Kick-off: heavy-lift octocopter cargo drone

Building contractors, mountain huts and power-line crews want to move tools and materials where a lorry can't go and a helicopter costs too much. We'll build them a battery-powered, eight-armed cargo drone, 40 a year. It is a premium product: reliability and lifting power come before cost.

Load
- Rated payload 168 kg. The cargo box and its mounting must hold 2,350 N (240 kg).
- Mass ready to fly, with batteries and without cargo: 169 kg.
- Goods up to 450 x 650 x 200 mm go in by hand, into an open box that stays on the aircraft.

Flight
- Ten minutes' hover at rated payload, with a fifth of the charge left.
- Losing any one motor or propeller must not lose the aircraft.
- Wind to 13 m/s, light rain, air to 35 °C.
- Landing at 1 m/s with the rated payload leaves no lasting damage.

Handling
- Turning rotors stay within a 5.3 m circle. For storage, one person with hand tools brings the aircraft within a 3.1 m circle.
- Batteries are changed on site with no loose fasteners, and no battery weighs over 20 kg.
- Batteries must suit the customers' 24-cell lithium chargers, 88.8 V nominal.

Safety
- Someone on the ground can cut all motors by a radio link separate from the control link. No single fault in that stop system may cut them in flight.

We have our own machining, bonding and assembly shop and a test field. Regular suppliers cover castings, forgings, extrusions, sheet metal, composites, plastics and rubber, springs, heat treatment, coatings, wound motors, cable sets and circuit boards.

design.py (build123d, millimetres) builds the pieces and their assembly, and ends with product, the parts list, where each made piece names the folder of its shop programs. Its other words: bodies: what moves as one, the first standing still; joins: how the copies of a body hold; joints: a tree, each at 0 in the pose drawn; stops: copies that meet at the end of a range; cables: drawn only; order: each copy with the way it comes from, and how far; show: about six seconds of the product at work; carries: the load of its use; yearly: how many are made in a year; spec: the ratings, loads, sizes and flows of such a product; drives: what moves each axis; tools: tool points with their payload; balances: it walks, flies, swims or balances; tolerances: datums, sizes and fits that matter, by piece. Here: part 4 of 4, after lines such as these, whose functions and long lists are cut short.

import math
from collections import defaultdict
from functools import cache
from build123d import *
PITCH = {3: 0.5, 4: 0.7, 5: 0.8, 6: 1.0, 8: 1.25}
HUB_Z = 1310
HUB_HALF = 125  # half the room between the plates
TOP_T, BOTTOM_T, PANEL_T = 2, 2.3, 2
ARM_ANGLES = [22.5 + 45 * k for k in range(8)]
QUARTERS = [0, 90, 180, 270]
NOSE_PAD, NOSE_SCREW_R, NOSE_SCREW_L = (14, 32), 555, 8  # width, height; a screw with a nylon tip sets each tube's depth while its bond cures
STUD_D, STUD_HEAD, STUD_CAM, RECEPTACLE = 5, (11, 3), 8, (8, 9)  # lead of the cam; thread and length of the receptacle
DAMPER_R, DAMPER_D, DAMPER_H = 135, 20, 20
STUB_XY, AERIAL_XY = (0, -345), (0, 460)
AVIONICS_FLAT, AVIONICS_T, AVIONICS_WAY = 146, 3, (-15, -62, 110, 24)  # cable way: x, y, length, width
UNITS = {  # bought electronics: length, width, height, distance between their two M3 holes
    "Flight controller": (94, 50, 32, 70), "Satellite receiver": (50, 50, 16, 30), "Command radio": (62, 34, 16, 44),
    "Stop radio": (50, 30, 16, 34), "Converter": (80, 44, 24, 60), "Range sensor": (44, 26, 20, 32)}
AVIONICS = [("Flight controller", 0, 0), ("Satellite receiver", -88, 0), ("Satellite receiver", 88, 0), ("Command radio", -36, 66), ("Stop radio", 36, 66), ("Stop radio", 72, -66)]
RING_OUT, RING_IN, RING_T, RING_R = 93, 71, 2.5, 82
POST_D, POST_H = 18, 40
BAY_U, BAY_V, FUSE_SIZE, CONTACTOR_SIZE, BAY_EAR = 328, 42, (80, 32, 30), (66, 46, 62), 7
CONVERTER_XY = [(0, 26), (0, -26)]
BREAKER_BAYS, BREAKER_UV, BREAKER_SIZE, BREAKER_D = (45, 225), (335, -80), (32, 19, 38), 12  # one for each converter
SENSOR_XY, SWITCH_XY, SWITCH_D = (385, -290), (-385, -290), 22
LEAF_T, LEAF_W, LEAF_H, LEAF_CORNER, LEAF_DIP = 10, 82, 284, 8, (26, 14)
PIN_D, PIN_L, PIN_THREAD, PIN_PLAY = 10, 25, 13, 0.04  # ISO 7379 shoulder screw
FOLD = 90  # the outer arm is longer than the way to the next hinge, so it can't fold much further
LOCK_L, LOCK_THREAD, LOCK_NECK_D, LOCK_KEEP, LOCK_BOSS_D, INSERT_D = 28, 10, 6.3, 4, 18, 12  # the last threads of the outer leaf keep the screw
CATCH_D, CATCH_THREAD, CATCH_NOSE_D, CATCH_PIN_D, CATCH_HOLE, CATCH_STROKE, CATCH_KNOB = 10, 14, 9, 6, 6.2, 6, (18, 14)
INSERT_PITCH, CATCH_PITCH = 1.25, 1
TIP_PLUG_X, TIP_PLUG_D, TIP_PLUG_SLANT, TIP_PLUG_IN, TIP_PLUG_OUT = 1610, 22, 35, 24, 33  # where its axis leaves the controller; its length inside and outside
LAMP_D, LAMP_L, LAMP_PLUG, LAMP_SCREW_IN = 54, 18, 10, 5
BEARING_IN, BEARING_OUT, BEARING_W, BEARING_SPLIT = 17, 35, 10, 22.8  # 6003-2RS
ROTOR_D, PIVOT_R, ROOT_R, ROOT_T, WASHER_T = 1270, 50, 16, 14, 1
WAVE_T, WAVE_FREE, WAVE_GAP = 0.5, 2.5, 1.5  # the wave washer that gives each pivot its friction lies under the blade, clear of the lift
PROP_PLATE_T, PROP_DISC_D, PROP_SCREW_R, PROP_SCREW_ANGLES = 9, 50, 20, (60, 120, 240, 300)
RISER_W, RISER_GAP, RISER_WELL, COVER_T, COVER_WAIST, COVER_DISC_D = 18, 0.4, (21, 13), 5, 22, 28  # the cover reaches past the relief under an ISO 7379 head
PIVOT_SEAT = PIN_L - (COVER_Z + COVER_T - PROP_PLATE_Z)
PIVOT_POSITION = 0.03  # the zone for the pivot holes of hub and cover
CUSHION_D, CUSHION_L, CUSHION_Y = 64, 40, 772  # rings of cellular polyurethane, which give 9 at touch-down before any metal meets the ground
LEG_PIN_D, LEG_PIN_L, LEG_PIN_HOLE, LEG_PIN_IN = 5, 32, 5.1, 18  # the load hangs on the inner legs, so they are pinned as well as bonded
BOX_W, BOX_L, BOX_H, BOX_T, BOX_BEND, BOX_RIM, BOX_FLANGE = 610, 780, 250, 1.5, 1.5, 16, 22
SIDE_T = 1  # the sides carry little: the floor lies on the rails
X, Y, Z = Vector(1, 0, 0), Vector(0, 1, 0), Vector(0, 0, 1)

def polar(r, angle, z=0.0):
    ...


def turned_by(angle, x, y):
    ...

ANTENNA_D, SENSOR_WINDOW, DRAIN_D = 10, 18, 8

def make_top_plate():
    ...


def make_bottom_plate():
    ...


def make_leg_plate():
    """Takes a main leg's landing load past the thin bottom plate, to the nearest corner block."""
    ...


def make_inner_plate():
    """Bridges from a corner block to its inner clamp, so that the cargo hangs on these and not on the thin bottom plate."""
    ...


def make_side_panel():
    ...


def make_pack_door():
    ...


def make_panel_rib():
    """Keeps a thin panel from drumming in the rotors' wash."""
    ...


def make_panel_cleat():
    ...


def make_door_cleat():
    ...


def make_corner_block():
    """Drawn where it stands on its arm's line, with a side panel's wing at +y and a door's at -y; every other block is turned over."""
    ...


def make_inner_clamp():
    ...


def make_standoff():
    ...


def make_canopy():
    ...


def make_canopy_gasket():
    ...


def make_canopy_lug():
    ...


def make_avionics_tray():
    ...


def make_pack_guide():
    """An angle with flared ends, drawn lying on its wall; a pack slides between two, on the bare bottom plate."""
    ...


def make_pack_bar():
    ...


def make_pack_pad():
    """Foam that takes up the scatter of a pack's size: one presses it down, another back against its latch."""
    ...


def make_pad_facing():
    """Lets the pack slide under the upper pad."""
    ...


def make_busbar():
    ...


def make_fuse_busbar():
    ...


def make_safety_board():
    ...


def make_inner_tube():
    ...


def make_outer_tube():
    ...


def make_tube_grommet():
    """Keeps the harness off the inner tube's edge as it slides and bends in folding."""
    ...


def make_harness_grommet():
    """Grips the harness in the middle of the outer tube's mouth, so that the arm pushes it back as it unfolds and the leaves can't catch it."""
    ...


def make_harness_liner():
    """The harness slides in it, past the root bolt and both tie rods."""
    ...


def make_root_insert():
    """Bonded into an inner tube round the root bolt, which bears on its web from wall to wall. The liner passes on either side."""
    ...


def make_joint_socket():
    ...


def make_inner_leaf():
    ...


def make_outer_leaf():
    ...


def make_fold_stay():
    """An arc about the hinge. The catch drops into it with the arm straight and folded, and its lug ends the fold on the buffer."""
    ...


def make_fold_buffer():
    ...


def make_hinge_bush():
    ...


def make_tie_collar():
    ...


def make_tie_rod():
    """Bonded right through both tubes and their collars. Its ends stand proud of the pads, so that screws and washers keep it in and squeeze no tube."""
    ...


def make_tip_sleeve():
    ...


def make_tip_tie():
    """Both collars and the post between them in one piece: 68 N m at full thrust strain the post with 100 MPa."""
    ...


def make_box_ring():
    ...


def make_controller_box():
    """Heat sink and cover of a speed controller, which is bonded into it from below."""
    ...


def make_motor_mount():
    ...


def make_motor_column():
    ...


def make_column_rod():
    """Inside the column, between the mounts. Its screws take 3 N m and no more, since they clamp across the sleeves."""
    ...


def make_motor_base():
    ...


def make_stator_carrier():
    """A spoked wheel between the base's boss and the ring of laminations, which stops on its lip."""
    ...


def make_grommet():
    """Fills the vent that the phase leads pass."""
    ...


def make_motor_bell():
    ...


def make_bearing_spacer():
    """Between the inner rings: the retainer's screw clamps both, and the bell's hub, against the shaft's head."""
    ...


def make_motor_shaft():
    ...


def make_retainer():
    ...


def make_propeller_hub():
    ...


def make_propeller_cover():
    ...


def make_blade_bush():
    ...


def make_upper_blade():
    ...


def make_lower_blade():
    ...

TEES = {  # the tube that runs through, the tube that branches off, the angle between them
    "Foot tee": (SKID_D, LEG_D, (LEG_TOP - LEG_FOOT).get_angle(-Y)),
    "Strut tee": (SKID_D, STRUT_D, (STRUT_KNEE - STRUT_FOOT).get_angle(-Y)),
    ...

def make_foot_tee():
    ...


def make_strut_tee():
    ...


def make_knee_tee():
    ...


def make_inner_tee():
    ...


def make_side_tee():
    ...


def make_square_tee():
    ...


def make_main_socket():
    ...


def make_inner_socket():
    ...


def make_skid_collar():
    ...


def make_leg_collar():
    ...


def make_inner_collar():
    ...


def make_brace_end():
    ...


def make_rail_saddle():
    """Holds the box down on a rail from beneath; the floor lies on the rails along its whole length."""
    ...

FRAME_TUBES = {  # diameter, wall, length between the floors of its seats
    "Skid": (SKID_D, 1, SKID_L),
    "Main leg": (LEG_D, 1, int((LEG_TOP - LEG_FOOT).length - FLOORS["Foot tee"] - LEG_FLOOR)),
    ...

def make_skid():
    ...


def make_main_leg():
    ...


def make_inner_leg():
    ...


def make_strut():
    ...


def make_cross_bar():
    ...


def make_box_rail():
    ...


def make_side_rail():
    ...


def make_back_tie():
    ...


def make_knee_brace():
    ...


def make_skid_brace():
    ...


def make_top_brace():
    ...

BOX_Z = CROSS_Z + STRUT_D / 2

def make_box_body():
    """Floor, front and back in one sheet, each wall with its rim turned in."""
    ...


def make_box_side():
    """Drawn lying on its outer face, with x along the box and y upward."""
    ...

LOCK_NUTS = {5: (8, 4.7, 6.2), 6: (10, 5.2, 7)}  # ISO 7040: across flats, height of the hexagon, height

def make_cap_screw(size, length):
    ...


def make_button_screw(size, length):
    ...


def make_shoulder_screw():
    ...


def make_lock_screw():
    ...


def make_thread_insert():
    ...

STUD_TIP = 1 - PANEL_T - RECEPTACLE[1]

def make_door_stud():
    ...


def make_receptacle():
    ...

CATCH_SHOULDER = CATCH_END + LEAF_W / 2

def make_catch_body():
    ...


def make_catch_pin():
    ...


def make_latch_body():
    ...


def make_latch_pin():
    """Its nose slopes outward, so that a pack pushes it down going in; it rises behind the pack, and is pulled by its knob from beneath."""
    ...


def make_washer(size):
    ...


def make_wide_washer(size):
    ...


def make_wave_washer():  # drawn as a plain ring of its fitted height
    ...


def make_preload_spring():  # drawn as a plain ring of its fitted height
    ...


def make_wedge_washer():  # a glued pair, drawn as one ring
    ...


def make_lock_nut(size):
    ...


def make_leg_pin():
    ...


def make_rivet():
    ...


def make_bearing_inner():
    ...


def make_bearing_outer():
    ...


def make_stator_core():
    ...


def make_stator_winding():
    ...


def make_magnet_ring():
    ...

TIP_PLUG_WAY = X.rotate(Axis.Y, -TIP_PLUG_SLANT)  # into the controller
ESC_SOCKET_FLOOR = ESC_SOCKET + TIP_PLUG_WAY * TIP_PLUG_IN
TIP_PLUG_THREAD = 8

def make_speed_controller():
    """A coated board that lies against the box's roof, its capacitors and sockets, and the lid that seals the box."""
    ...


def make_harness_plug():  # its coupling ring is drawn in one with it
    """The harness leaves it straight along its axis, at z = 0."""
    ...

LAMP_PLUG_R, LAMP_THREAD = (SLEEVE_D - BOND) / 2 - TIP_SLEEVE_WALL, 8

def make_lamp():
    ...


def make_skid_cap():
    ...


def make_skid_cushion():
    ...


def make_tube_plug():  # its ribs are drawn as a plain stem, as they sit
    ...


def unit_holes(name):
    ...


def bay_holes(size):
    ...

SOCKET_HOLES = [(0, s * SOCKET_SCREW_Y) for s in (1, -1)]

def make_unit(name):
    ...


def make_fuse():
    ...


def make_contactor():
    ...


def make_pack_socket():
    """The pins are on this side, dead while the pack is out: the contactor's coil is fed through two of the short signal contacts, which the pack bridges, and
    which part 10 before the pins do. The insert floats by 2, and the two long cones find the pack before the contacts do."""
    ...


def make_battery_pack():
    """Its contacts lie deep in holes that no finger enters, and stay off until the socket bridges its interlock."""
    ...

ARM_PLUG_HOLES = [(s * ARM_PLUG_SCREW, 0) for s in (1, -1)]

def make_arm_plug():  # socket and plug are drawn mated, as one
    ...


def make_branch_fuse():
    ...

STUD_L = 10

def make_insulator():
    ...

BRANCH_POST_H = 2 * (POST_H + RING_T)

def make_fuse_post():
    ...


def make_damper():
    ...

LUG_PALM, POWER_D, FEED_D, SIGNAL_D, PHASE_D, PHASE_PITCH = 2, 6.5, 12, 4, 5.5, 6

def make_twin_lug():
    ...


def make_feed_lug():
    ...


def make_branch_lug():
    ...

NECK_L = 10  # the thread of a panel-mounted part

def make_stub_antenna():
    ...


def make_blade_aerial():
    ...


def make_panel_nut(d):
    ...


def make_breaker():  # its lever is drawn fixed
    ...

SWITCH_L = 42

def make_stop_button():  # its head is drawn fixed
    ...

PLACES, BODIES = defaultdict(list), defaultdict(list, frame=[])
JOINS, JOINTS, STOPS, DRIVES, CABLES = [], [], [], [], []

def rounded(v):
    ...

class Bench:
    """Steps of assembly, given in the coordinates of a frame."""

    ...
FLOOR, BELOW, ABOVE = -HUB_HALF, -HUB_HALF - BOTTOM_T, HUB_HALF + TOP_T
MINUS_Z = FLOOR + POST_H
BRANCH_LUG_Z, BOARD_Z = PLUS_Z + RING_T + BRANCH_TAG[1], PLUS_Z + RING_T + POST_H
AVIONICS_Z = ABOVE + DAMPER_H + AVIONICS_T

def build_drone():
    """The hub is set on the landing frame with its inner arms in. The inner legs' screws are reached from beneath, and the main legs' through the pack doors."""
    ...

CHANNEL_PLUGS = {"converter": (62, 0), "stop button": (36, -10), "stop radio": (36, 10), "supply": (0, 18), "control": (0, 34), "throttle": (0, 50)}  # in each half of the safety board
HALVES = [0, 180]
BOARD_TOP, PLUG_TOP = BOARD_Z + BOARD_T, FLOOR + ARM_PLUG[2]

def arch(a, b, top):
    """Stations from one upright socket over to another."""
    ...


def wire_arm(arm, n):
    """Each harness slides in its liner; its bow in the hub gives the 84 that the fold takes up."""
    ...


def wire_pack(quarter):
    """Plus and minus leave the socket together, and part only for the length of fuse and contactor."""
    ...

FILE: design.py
def wire_converter(half):
    bay, (u, v), (_, y), top = half.moved(Rot(0, 0, BREAKER_BAYS[0])), BREAKER_UV, CONVERTER_XY[0], FLOOR + UNITS["Converter"][2]
    bay.cable(3, "red", *arch((BAY_U + FUSE_SIZE[0] / 2 - BAY_EAR, -BAY_V, FLOOR + FUSE_SIZE[2]), (u + 9, v, FLOOR + BREAKER_SIZE[2]), FLOOR + 58))
    inlet = Vector(UNITS["Converter"][0] / 2, y, FLOOR + 12).rotate(Axis.Z, -BREAKER_BAYS[0])
    bay.cable(3, "red", ((u - BREAKER_SIZE[0] / 2, v, FLOOR + 12), -X), ((230, -45, FLOOR + 12), -X + Y / 2), ((130, -15, FLOOR + 12), -X), ((80, -22, FLOOR + 12), -X), (inlet, -polar(1, -45)))
    lug = ARM_ANGLES[2]
    half.cable(3, "black", ((-20, y, top), Z), (polar(RING_R - 8, lug, MINUS_Z + RING_T + LUG_PALM), polar(1, lug)))
    under = BOARD_Z - 12
    half.cable(4, "yellow", ((20, y, top), Z), ((20, -16, under - 25), Z), ((45, -18, under), X), ((102, -18, under), X), ((120, -18, under + 18), Z), ((90, -12, BOARD_Z + 38), -X),
               ((*CHANNEL_PLUGS["converter"], BOARD_TOP), -Z))


def wire_hub(hub):
    for a in QUARTERS:
        wire_pack(hub.moved(Rot(0, 0, a)))
    way_x, way_y = AVIONICS_WAY[:2]
    plug = lambda name, a: Vector(*turned_by(a, *CHANNEL_PLUGS[name]), BOARD_TOP)
    port = lambda name, x, y: Vector(x, y, AVIONICS_Z + UNITS[name][2])
    controller = lambda x, y: port("Flight controller", x, y)

    def down_from(start, slot, rise):
        """Stations from a unit on the tray, down through the cable way at that place along it."""
        return [*arch(start, (way_x + slot, way_y, start.Z), AVIONICS_Z + rise), ((way_x + slot, way_y, HUB_HALF), -Z)]

    for a, s, radio, radio_slot in zip(HALVES, (1, -1), (AVIONICS[5], AVIONICS[4]), (44, -28)):
        wire_converter(hub.moved(Rot(0, 0, a)))
        hub.cable(4, "blue", ((SWITCH_XY[0], SWITCH_XY[1] - 4 * s, BELOW + SWITCH_L), Z), ((-300, -270 - 4 * s, 40 + 4 * s), polar(1, 30) + Z * 0.3), ((-205, -165, 80 + 4 * s), polar(1, 40)), (plug("stop button", a), -Z))
        hub.cable(4, "blue", *down_from(port(*radio), radio_slot, 45 if s > 0 else 84), (plug("stop radio", a), -Z))
        for k, name in enumerate(("supply", "control", "throttle")):
            slot = 7 * (1 + s * (k + 0.5))
            hub.cable(5, "grey", *down_from(controller(way_x + slot, -15), slot, 56), (plug(name, a), -Z))
    hub.cable(4, "grey", *down_from(controller(way_x + 32, -15), 32, 56), ((60, -105, 90), polar(1, -50)), ((165, -205, 90), polar(1, -35)), ((300, -270, 40), polar(1, -30) - Z * 0.5),
              ((*SENSOR_XY, FLOOR + UNITS["Range sensor"][2]), -Z))
    for name, x, y in AVIONICS[1:4]:
        hub.cable(4, "grey", *arch(port(name, x, y), controller(x / 3, y / 5), AVIONICS_Z + 56))
    under = HUB_HALF - 7
    hub.cable(3, "black", *down_from(port("Stop radio", 50, 66), 38, 74), ((23, -85, under - 10), -Y), ((30, -200, under), -Y), ((30, STUB_XY[1] + 30, under), -Y),
              ((ANTENNA_D / 2, STUB_XY[1], under + 1), -X))  # the other stop radio has its antenna under the canopy
    hub.cable(3, "black", *down_from(port("Command radio", -54, 66), -40, 74), ((-55, -35, under - 20), Y), ((-30, 200, under), Y), ((-30, AERIAL_XY[1] - 30, under), Y),
              ((-ANTENNA_D / 2, AERIAL_XY[1], under + 1), X))
    for n, a in enumerate(ARM_ANGLES, 1):
        wire_arm(hub.moved(Rot(0, 0, a)), n)


ORDER = build_drone()
wire_hub(Bench(Pos(0, 0, HUB_Z)))


def copies(name, piece):
    return [place * piece for place in PLACES[name]]


if __name__ == "__main__":
    assembly = Compound(children=[
        *copies("Cross bar", make_cross_bar()),  # Cross bar
        *copies("Square tee", make_square_tee()),  # Square tee
        *copies("Box rail", make_box_rail()),  # Box rail
        *copies("Rail saddle", make_rail_saddle()),  # Rail saddle
        *copies("Inner tee", make_inner_tee()),  # Inner tee
        *copies("Inner leg", make_inner_leg()),  # Inner leg
        *copies("Inner collar", make_inner_collar()),  # Inner collar

        *copies("Inner socket", make_inner_socket()),  # Inner socket
        *copies("Leg pin", make_leg_pin()),  # Leg pin
        *copies("Skid", make_skid()),  # Skid
        *copies("Skid collar", make_skid_collar()),  # Skid collar
        *copies("Strut tee", make_strut_tee()),  # Strut tee
        *copies("Strut", make_strut()),  # Strut
        *copies("Knee tee", make_knee_tee()),  # Knee tee
        *copies("Foot tee", make_foot_tee()),  # Foot tee
        *copies("Main leg", make_main_leg()),  # Main leg
        *copies("Leg collar", make_leg_collar()),  # Leg collar
        *copies("Side tee", make_side_tee()),  # Side tee
        *copies("Main socket", make_main_socket()),  # Main socket
        *copies("Side rail", make_side_rail()),  # Side rail
        *copies("Skid cap", make_skid_cap()),  # Skid cap
        *copies("Skid cushion", make_skid_cushion()),  # Skid cushion
        *copies("Back tie", make_back_tie()),  # Back tie
        *copies("Tube plug", make_tube_plug()),  # Tube plug
        *copies("Knee brace", make_knee_brace()),  # Knee brace
        *copies("Brace end", make_brace_end()),  # Brace end
        *copies("Skid brace", make_skid_brace()),  # Skid brace
        *copies("Top brace", make_top_brace()),  # Top brace
        *copies("Box body", make_box_body()),  # Box body
        *copies("Box side", make_box_side()),  # Box side
        *copies("Rivet", make_rivet()),  # Rivet
        *copies("Leg plate", make_leg_plate()),  # Leg plate
        *copies("Inner plate", make_inner_plate()),  # Inner plate
        *copies("Bottom plate", make_bottom_plate()),  # Bottom plate
        *copies("Pack guide", make_pack_guide()),  # Pack guide
        *copies("Latch body", make_latch_body()),  # Latch body
        *copies("Latch pin", make_latch_pin()),  # Latch pin
        *copies("Pack socket", make_pack_socket()),  # Pack socket
        *copies("Fuse", make_fuse()),  # Fuse
        *copies("Contactor", make_contactor()),  # Contactor
        *copies("Converter", make_unit("Converter")),  # Converter
        *copies("Range sensor", make_unit("Range sensor")),  # Range sensor
        *copies("Stop button", make_stop_button()),  # Stop button
        *copies("Breaker", make_breaker()),  # Breaker
        *copies("Insulator", make_insulator()),  # Insulator
        *copies("Busbar", make_busbar()),  # Busbar
        *copies("Fuse busbar", make_fuse_busbar()),  # Fuse busbar
        *copies("Fuse post", make_fuse_post()),  # Fuse post
        *copies("Branch fuse", make_branch_fuse()),  # Branch fuse
        *copies("Branch lug", make_branch_lug()),  # Branch lug
        *copies("Arm plug", make_arm_plug()),  # Arm plug
        *copies("Twin lug", make_twin_lug()),  # Twin lug
        *copies("Feed lug", make_feed_lug()),  # Feed lug
        *copies("Safety board", make_safety_board()),  # Safety board
        *copies("Standoff", make_standoff()),  # Standoff
        *copies("Inner clamp", make_inner_clamp()),  # Inner clamp
        *copies("Corner block", make_corner_block()),  # Corner block
        *copies("Inner leaf", make_inner_leaf()),  # Inner leaf
        *copies("Thread insert", make_thread_insert()),  # Thread insert
        *copies("Joint socket", make_joint_socket()),  # Joint socket
        *copies("Inner tube", make_inner_tube()),  # Inner tube
        *copies("Root insert", make_root_insert()),  # Root insert
        *copies("Tube grommet", make_tube_grommet()),  # Tube grommet
        *copies("Harness liner", make_harness_liner()),  # Harness liner
        *copies("Harness grommet", make_harness_grommet()),  # Harness grommet
        *copies("Tie collar", make_tie_collar()),  # Tie collar
        *copies("Tie rod", make_tie_rod()),  # Tie rod
        *copies("Top plate", make_top_plate()),  # Top plate
        *copies("Pack bar", make_pack_bar()),  # Pack bar
        *copies("Pack pad", make_pack_pad()),  # Pack pad
        *copies("Pad facing", make_pad_facing()),  # Pad facing
        *copies("Door cleat", make_door_cleat()),  # Door cleat
        *copies("Panel cleat", make_panel_cleat()),  # Panel cleat
        *copies("Canopy lug", make_canopy_lug()),  # Canopy lug
        *copies("Stub antenna", make_stub_antenna()),  # Stub antenna
        *copies("Blade aerial", make_blade_aerial()),  # Blade aerial
        *copies("Damper", make_damper()),  # Damper
        *copies("Avionics tray", make_avionics_tray()),  # Avionics tray
        *copies("Flight controller", make_unit("Flight controller")),  # Flight controller
        *copies("Satellite receiver", make_unit("Satellite receiver")),  # Satellite receiver
        *copies("Command radio", make_unit("Command radio")),  # Command radio
        *copies("Stop radio", make_unit("Stop radio")),  # Stop radio
        *copies("Canopy gasket", make_canopy_gasket()),  # Canopy gasket
        *copies("Canopy", make_canopy()),  # Canopy
        *copies("Outer leaf", make_outer_leaf()),  # Outer leaf
        *copies("Hinge bush", make_hinge_bush()),  # Hinge bush
        *copies("Fold stay", make_fold_stay()),  # Fold stay
        *copies("Fold buffer", make_fold_buffer()),  # Fold buffer
        *copies("Catch body", make_catch_body()),  # Catch body
        *copies("Catch pin", make_catch_pin()),  # Catch pin
        *copies("Outer tube", make_outer_tube()),  # Outer tube
        *copies("Tip sleeve", make_tip_sleeve()),  # Tip sleeve
        *copies("Tip tie", make_tip_tie()),  # Tip tie
        *copies("Box ring", make_box_ring()),  # Box ring
        *copies("Motor column", make_motor_column()),  # Motor column
        *copies("Column rod", make_column_rod()),  # Column rod
        *copies("Motor mount", make_motor_mount()),  # Motor mount
        *copies("Lamp", make_lamp()),  # Lamp
        *copies("Controller box", make_controller_box()),  # Controller box
        *copies("Speed controller", make_speed_controller()),  # Speed controller
        *copies("Harness plug", make_harness_plug()),  # Harness plug
        *copies("Motor base", make_motor_base()),  # Motor base
        *copies("Stator carrier", make_stator_carrier()),  # Stator carrier
        *copies("Grommet", make_grommet()),  # Grommet
        *copies("Bearing outer", make_bearing_outer()),  # Bearing outer
        *copies("Bearing inner", make_bearing_inner()),  # Bearing inner
        *copies("Stator core", make_stator_core()),  # Stator core
        *copies("Stator winding", make_stator_winding()),  # Stator winding
        *copies("Motor bell", make_motor_bell()),  # Motor bell
        *copies("Magnet ring", make_magnet_ring()),  # Magnet ring
        *copies("Motor shaft", make_motor_shaft()),  # Motor shaft
        *copies("Bearing spacer", make_bearing_spacer()),  # Bearing spacer
        *copies("Preload spring", make_preload_spring()),  # Preload spring
        *copies("Retainer", make_retainer()),  # Retainer
        *copies("Battery pack", make_battery_pack()),  # Battery pack
        *copies("Side panel", make_side_panel()),  # Side panel
        *copies("Pack door", make_pack_door()),  # Pack door
        *copies("Panel rib", make_panel_rib()),  # Panel rib
        *copies("Receptacle", make_receptacle()),  # Receptacle
        *copies("Door stud", make_door_stud()),  # Door stud
        *copies("Propeller hub", make_propeller_hub()),  # Propeller hub
        *copies("Upper blade", make_upper_blade()),  # Upper blade
        *copies("Blade bush", make_blade_bush()),  # Blade bush
        *copies("Propeller cover", make_propeller_cover()),  # Propeller cover
        *copies("Lower blade", make_lower_blade()),  # Lower blade
        *copies("Antenna nut", make_panel_nut(ANTENNA_D)),  # Antenna nut
        *copies("Blade washer", make_washer(PIN_D)),  # Blade washer
        *copies("Breaker nut", make_panel_nut(BREAKER_D)),  # Breaker nut
        *copies("Bright button screw M3x5", make_button_screw(3, 5)),  # Bright button screw M3x5
        *copies("Bright screw M6x14", make_cap_screw(6, 14)),  # Bright screw M6x14
        *copies("Button nut", make_panel_nut(SWITCH_D)),  # Button nut
        *copies("Button screw M3x10", make_button_screw(3, 10)),  # Button screw M3x10
        *copies("Button screw M3x8", make_button_screw(3, 8)),  # Button screw M3x8
        *copies("Button screw M5x10", make_button_screw(5, 10)),  # Button screw M5x10
        *copies("Button screw M5x12", make_button_screw(5, 12)),  # Button screw M5x12
        *copies("Button screw M5x16", make_button_screw(5, 16)),  # Button screw M5x16
        *copies("Button screw M6x12", make_button_screw(6, 12)),  # Button screw M6x12
        *copies("Cap screw M4x10", make_cap_screw(4, 10)),  # Cap screw M4x10
        *copies("Cap screw M4x35", make_cap_screw(4, 35)),  # Cap screw M4x35
        *copies("Cap screw M4x8", make_cap_screw(4, 8)),  # Cap screw M4x8
        *copies("Cap screw M5x12", make_cap_screw(5, 12)),  # Cap screw M5x12
        *copies("Cap screw M5x16", make_cap_screw(5, 16)),  # Cap screw M5x16
        *copies("Cap screw M5x20", make_cap_screw(5, 20)),  # Cap screw M5x20
        *copies("Cap screw M5x25", make_cap_screw(5, 25)),  # Cap screw M5x25
        *copies("Cap screw M5x80", make_cap_screw(5, 80)),  # Cap screw M5x80
        *copies("Cap screw M6x14", make_cap_screw(6, 14)),  # Cap screw M6x14
        *copies("Cap screw M6x16", make_cap_screw(6, 16)),  # Cap screw M6x16
        *copies("Cap screw M6x20", make_cap_screw(6, 20)),  # Cap screw M6x20
        *copies("Cap screw M6x25", make_cap_screw(6, 25)),  # Cap screw M6x25
        *copies("Cap screw M8x16", make_cap_screw(8, 16)),  # Cap screw M8x16
        *copies("Cap screw M8x80", make_cap_screw(8, 80)),  # Cap screw M8x80
        *copies("Cap screw M8x90", make_cap_screw(8, 90)),  # Cap screw M8x90
        *copies("Lock nut M5", make_lock_nut(5)),  # Lock nut M5
        *copies("Lock nut M6", make_lock_nut(6)),  # Lock nut M6
        *copies("Lock screw", make_lock_screw()),  # Lock screw
        *copies("Nose screw", make_cap_screw(4, NOSE_SCREW_L)),  # Nose screw
        *copies("Shoulder screw", make_shoulder_screw()),  # Shoulder screw
        *copies("Washer M5", make_washer(5)),  # Washer M5
        *copies("Washer M6", make_washer(6)),  # Washer M6
        *copies("Washer M8", make_washer(8)),  # Washer M8
        *copies("Wave washer", make_wave_washer()),  # Wave washer
        *copies("Wedge washer", make_wedge_washer()),  # Wedge washer
        *copies("Wide washer M5", make_wide_washer(5)),  # Wide washer M5
        *copies("Wide washer M8", make_wide_washer(8)),  # Wide washer M8
    ])

# ================================================================ product
CARBON, ANODISED, BLACK = "#232427 plastic", "#1d1d1f anodised", "blackened steel"
AL, HARD_AL = "aluminium 6061-T6", "aluminium 7075-T6"
CATCH, LATCH = "index plunger M10 x 1, sprung pin 6, with rest position", "flanged cam plunger, sprung pin 10 with sloping nose, with rest position"
BEARING = f"sealed deep groove ball bearing 6003-2RS, {BEARING_IN} x {BEARING_OUT} x {BEARING_W}"
MOTOR = "frameless outer-rotor motor 118 x 24, 36 slots, 42 magnets N42SH, 88.8 V, 42 rpm/V, 18 N m, 30 N m peak"


def made(material, finish, *names):
    return {name: {"folder": name.lower().replace(" ", "_"), "material": material, "finish": finish} for name in names}


def bought(what, finish, grams=None, material=None, threads=None):
    return {key: value for key, value in {"bought": what, "finish": finish, "grams": grams, "material": material, "threads": threads}.items() if value}


def thread(d, a, b, male=False, pitch=None):
    return {"male": male, "d": d, "pitch": pitch or PITCH[d], "from": list(a), "to": list(b)}


def tapped(size, holes, depth=9):
    return [thread(size, (*p, 0), (*p, depth)) for p in holes]


def electronics(name, what, finish, grams):
    return {name: bought(what, finish, grams, threads=tapped(3, unit_holes(name)))}


def stud_threads(height):
    return [thread(5, (0, 0, 0), (0, 0, -STUD_L), True), thread(5, (0, 0, height), (0, 0, height - STUD_L))]


SCREWS = {"Cap screw": ("ISO4762", BLACK), "Bright screw": ("ISO4762", "stainless steel"), "Button screw": ("ISO7380", BLACK), "Bright button screw": ("ISO7380", "stainless steel")}
ANTENNA_THREAD = [thread(ANTENNA_D, (0, 0, 0), (0, 0, -NECK_L), True, 1)]
ROTORS = [drive["joint"] for drive in DRIVES]
PEAK_THRUST = (510, 350)  # newtons of an upper and a lower rotor at top speed and 29 N m: 1.7 times the greatest weight
FOLDS = {joint["name"]: joint["after"] for joint in JOINTS if "after" in joint}
RELEASED = {name: value for after in FOLDS.values() for name, value in after.items()}
CATCHES = [name for name in RELEASED if name.startswith("catch")]

product = {
    "name": "Heavy-lift coaxial octocopter cargo drone",
    "yearly": 40,
    "pieces": {
        **made("phenolic laminate", CARBON, "Avionics tray"),
        **made(HARD_AL, ANODISED, "Inner tube", "Outer tube", "Tie rod", *FRAME_TUBES),
        **made(AL, ANODISED, "Corner block", "Inner clamp", "Standoff", "Panel cleat", "Door cleat", "Panel rib", "Canopy lug", "Joint socket", "Tie collar", "Column rod", "Tip sleeve", "Box ring",
               "Controller box", "Motor mount", "Motor column", "Motor base", "Motor bell", *TEES, "Main socket", "Inner socket", "Skid collar", "Leg collar", "Inner collar",
               "Brace end", "Rail saddle", "Pack bar"),
        **made(AL, "aluminium", "Bearing spacer", "Root insert", "Stator carrier"),
        **made(HARD_AL, ANODISED, "Top plate", "Bottom plate", "Side panel", "Pack door", "Leg plate", "Inner plate", "Inner leaf", "Outer leaf", "Fold stay", "Tip tie", "Propeller hub", "Propeller cover"),
        **made("aluminium 5052-H32", "#161617 paint", "Box body", "Box side"),
        **made("aluminium 5052-H32", "aluminium", "Pack guide"),
        **made(HARD_AL, ANODISED, "Upper blade", "Lower blade"),
        **made("ASA", "#08080a plastic", "Canopy"),
        **made("rubber EPDM", "black rubber", "Canopy gasket", "Grommet", "Tube grommet", "Harness grommet", "Fold buffer"),
        **made("PA6", "black plastic", "Harness liner"),
        **made("PET", "white plastic", "Pad facing"),
        **made("foam", "black rubber", "Pack pad"),
        **made("copper", "tin", "Busbar", "Fuse busbar"),
        **made("phosphor bronze", "bronze", "Hinge bush", "Blade bush"),
        **made("alloy steel 42CrMo4", BLACK, "Motor shaft"),
        **made("stainless steel 303", "stainless steel", "Retainer"),
        **made("FR4", "green", "Safety board"),
        **{name: bought(f"{SCREWS[kind][0]} {size}", SCREWS[kind][1]) for name in PLACES for kind, _, size in [name.rpartition(" ")] if kind in SCREWS},
        **{f"Washer M{size}": bought(f"ISO7089 M{size}", "stainless steel") for size in (5, 6, 8)},
        "Blade washer": bought(f"nylon washer M10, 10.5 x 20 x {WASHER_T}", "black plastic", 0.3, "PA6"),
        "Wide washer M5": bought("ISO7093 wide washer M5, 5.3 x 15 x 1.2", "stainless steel", 1.5, "stainless steel 304"),
        "Wide washer M8": bought("ISO7093 wide washer M8, 8.4 x 24 x 2", "stainless steel", 6, "stainless steel 304"),
        "Wave washer": bought(f"wave spring washer 10.5 x 20 x {WAVE_T}, free height {WAVE_FREE}, 150 N at {WAVE_GAP}", "stainless steel", 1, "stainless spring steel 301"),
        "Preload spring": bought("bearing preload wave washer 28.5 x 34.5 x 0.4, free height 3, 100 N at 1.5", "steel", 1, "spring steel"),
        "Wedge washer": bought("wedge-locking washer pair M8, DIN 25201", "zinc steel", 2, "steel C45"),
        **{f"Lock nut M{size}": bought(f"ISO7040 M{size}", "stainless steel") for size in LOCK_NUTS},
        "Leg pin": bought(f"ISO2338 {LEG_PIN_D}x{LEG_PIN_L}", "stainless steel"),
        "Rivet": bought(f"RIVET 4x{BOX_T + SIDE_T}", "aluminium"),
        "Shoulder screw": bought("ISO7379 shoulder screw 10 x 25, M8, class 12.9, zinc flake, f9 over the coat", "zinc steel", 28, "alloy steel 42CrMo4", [thread(8, (0, 0, -PIN_L), (0, 0, -PIN_L - PIN_THREAD), True)]),
        "Lock screw": bought(f"captive socket cap screw M8 x {LOCK_L}, class 10.9, zinc-nickel", "zinc steel", 14, "alloy steel 42CrMo4", [thread(8, (0, 0, LOCK_THREAD - LOCK_L), (0, 0, -LOCK_L), True)]),
        "Thread insert": bought("key-locking thread insert M8 in M12 x 1.25", "stainless steel", 4, "stainless steel 303",
                                [thread(8, (0, 0, 0), (0, 0, LEAF_T)), thread(INSERT_D, (0, 0, 0), (0, 0, LEAF_T), True, INSERT_PITCH)]),
        "Nose screw": bought(f"socket cap screw M4 x {NOSE_SCREW_L} with nylon tip", "stainless steel", 1.5, "stainless steel 304", [thread(4, (0, 0, 0), (0, 0, -NOSE_SCREW_L), True)]),
        "Catch body": bought(CATCH, BLACK, 17, "steel C45", [thread(CATCH_D, (0, 0, -CATCH_SHOULDER), (0, 0, CATCH_THREAD - CATCH_SHOULDER), True, CATCH_PITCH)]),
        "Catch pin": bought(CATCH, "black plastic", 9, "hardened shaft steel"),
        "Latch body": bought(LATCH, BLACK, 45, "zinc"),
        "Latch pin": bought(LATCH, "black plastic", 22, "hardened shaft steel"),
        "Door stud": bought("captive quarter-turn stud 5 with hexagon socket", BLACK, 3, "steel C45", [thread(STUD_D, (0, 0, -PANEL_T), (0, 0, STUD_TIP), True, STUD_CAM)]),
        "Receptacle": bought("quarter-turn receptacle 5, screw-in M8", "stainless steel", 2, "stainless steel 303",
                             [thread(RECEPTACLE[0], (0, 0, 0), (0, 0, RECEPTACLE[1]), True), thread(STUD_D, (0, 0, 0), (0, 0, RECEPTACLE[1]), pitch=STUD_CAM)]),
        "Bearing outer": bought(BEARING, "steel", 28, "bearing steel 100Cr6"),
        "Bearing inner": bought(BEARING, "steel", 12, "bearing steel 100Cr6"),
        "Stator core": bought(MOTOR, "dark grey paint", 520, "electrical steel M270-35A"),
        "Stator winding": bought(MOTOR, "copper", 340, "copper"),
        "Magnet ring": bought(MOTOR, "steel", 380, "mild steel S235"),
        "Speed controller": bought("field-oriented speed controller 24S 150 A, coated board with sealing lid, harness socket, phase plug and lamp lead", "black plastic", 160,
                                   threads=[thread(TIP_PLUG_D, rounded(ESC_SOCKET_FLOOR - TIP_PLUG_WAY * TIP_PLUG_THREAD), rounded(ESC_SOCKET_FLOOR), pitch=1)]),
        "Harness plug": bought("keyed and sealed screw-lock plug M22, 2 x 150 A and 2 signal contacts", "black plastic", 45,
                               threads=[thread(TIP_PLUG_D, (0, 0, TIP_PLUG_IN + TIP_PLUG_OUT - TIP_PLUG_THREAD), (0, 0, TIP_PLUG_IN + TIP_PLUG_OUT), True, 1)]),
        "Lamp": bought("LED navigation lamp 12 V 1 W for 50 mm tube", "#1f7a34 plastic", 28, "PC", [thread(3, (LAMP_PLUG_R, 0, -LAMP_SCREW_IN), (LAMP_PLUG_R - LAMP_THREAD, 0, -LAMP_SCREW_IN))]),
        "Skid cap": bought("rubber end cap for 40 mm tube", "black rubber", 45, "rubber"),
        "Skid cushion": bought(f"cellular polyurethane buffer ring {CUSHION_D} x {CUSHION_L} for 40 mm tube, 4.5 kN at 9 mm", "black rubber", 50, "rubber"),
        "Tube plug": bought("ribbed plug for 30 x 2 tube", "black plastic", 5, "HDPE"),
        "Battery pack": bought("semi-solid lithium pack 24S 88.8 V 45 Ah with protection board, thermistors, data line, interlock bridge and finger-safe contacts", "#3a4350 plastic", 14500),
        "Pack socket": bought("floating blind-mate battery socket 125 V 300 A, 600 A for a minute, with guide pins and five last-make signal contacts", "#e07a10 plastic", 150, threads=tapped(5, SOCKET_HOLES, 11)),
        "Fuse": bought("fuse 300 A 150 V DC in holder", "white plastic", 140, threads=tapped(5, bay_holes(FUSE_SIZE), 11)),
        "Branch fuse": bought("fast fuse 125 A 150 V DC, BS 88 with bolted tags", "white plastic", 30),
        "Arm plug": bought("keyed and latched socket and plug, 2 x 150 A 125 V and 2 signal contacts", "#e07a10 plastic", 45, threads=tapped(3, ARM_PLUG_HOLES)),
        "Contactor": bought("DC contactor 500 A with pre-charge and auxiliary contact, coil 12 V 2 W", "black plastic", 380, threads=tapped(5, bay_holes(CONTACTOR_SIZE), 11)),
        **electronics("Converter", "DC converter 43-160 V to 12 V 5 A", "aluminium", 120),
        **electronics("Flight controller", "flight controller with three inertial units, barometer, 16 PWM outputs and two supply inputs, 12 V 4 W", "#e0641a plastic", 110),
        **electronics("Satellite receiver", "RTK satellite receiver with antenna and compass, 5 V 1 W", "white plastic", 50),
        **electronics("Command radio", "command and telemetry radio 2.4 GHz, 12 V 3 W", "aluminium", 60),
        **electronics("Stop radio", "stop receiver 900 MHz with relay, 12 V 1 W", "red plastic", 35),
        **electronics("Range sensor", "laser range sensor 5 V 1 W", "black plastic", 25),
        "Stop button": bought("emergency stop button 22 mm with two break contacts", "red plastic", 50, threads=[thread(SWITCH_D, (0, 0, 0), (0, 0, -14), True, 1)]),
        "Button nut": bought("panel nut M22 x 1", "black plastic", 3, threads=[thread(SWITCH_D, (0, 0, 0), (0, 0, 4), pitch=1)]),
        "Breaker": bought("toggle circuit breaker 2 A 125 V DC, neck M12 x 1", "black plastic", 45, threads=[thread(BREAKER_D, (0, 0, 0), (0, 0, -NECK_L), True, 1)]),
        "Breaker nut": bought("panel nut M12 x 1", "brass", 4, threads=[thread(BREAKER_D, (0, 0, 0), (0, 0, 4), pitch=1)]),
        "Stub antenna": bought("stub antenna 900 MHz, bulkhead M10 x 1", "black plastic", 25, threads=ANTENNA_THREAD),
        "Blade aerial": bought("blade antenna 2.4 GHz, bulkhead M10 x 1", "black plastic", 60, threads=ANTENNA_THREAD),
        "Antenna nut": bought("panel nut M10 x 1", "brass", 4, threads=[thread(ANTENNA_D, (0, 0, 0), (0, 0, 4), pitch=1)]),
        "Insulator": bought("insulating spacer 18 x 40, M5 stud and hole", "#9a2a1a plastic", 20, threads=stud_threads(POST_H)),
        "Fuse post": bought("insulating spacer 14 x 85, M5 stud and hole", "#9a2a1a plastic", 20, threads=stud_threads(BRANCH_POST_H)),
        "Damper": bought("soft silicone vibration mount 20 x 20, M5 stud and hole", "black rubber", 14, threads=stud_threads(DAMPER_H)),
        "Twin lug": bought("twin cable lug 2 x 10 mm2, M6", "tin", 14, "copper"),
        "Branch lug": bought("cable lug 10 mm2, M5", "tin", 5, "copper"),
        "Feed lug": bought("cable lug 50 mm2, M6", "tin", 24, "copper"),
    },
    "tolerances": {name: {"features": [{"at": [s * PIVOT_R, 0, z], "d": PIN_D, "size": "H7", "position": PIVOT_POSITION} for s in (1, -1)]}
                   for name, z in (("Propeller hub", PROP_PLATE_T - PIVOT_SEAT / 2), ("Propeller cover", COVER_T / 2))},
    "bodies": dict(BODIES),
    "joins": JOINS,
    "joints": JOINTS,
    "stops": STOPS,
    "drives": DRIVES,
    "tools": [{"on": "Box body-1", "at": [0, 0, BOX_Z + BOX_T], "payload_kg": 168}],
    "balances": True,
    "cables": CABLES,
    "order": ORDER,
    "carries": [{"on": ["Box body-1"], "newtons": 2350}],
    "show": [
        {"move": RELEASED, "seconds": 0.6},
        {"move": dict.fromkeys(FOLDS, FOLD), "seconds": 0.9},
        {"move": dict.fromkeys(CATCHES, 0), "seconds": 0.2},
        {"move": dict.fromkeys(CATCHES, CATCH_STROKE), "seconds": 0.2},
        {"move": dict.fromkeys(FOLDS, 0), "seconds": 0.9},
        {"move": dict.fromkeys(RELEASED, 0), "seconds": 0.6},
        {"light": True, "seconds": 0.2},
        {"move": {rotor: 360 for rotor in ROTORS}, "seconds": 1.2, "steady": True},
        {"move": {rotor: 2160 for rotor in ROTORS}, "seconds": 2.6, "steady": True}],
    "spec": {"grams": 169000, "volts": 88.8,
             "loads": [{"on": f"Propeller hub-{k}", "newtons": newtons, "way": [0, 0, 1]} for k, newtons in enumerate(PEAK_THRUST, 1)]},
}
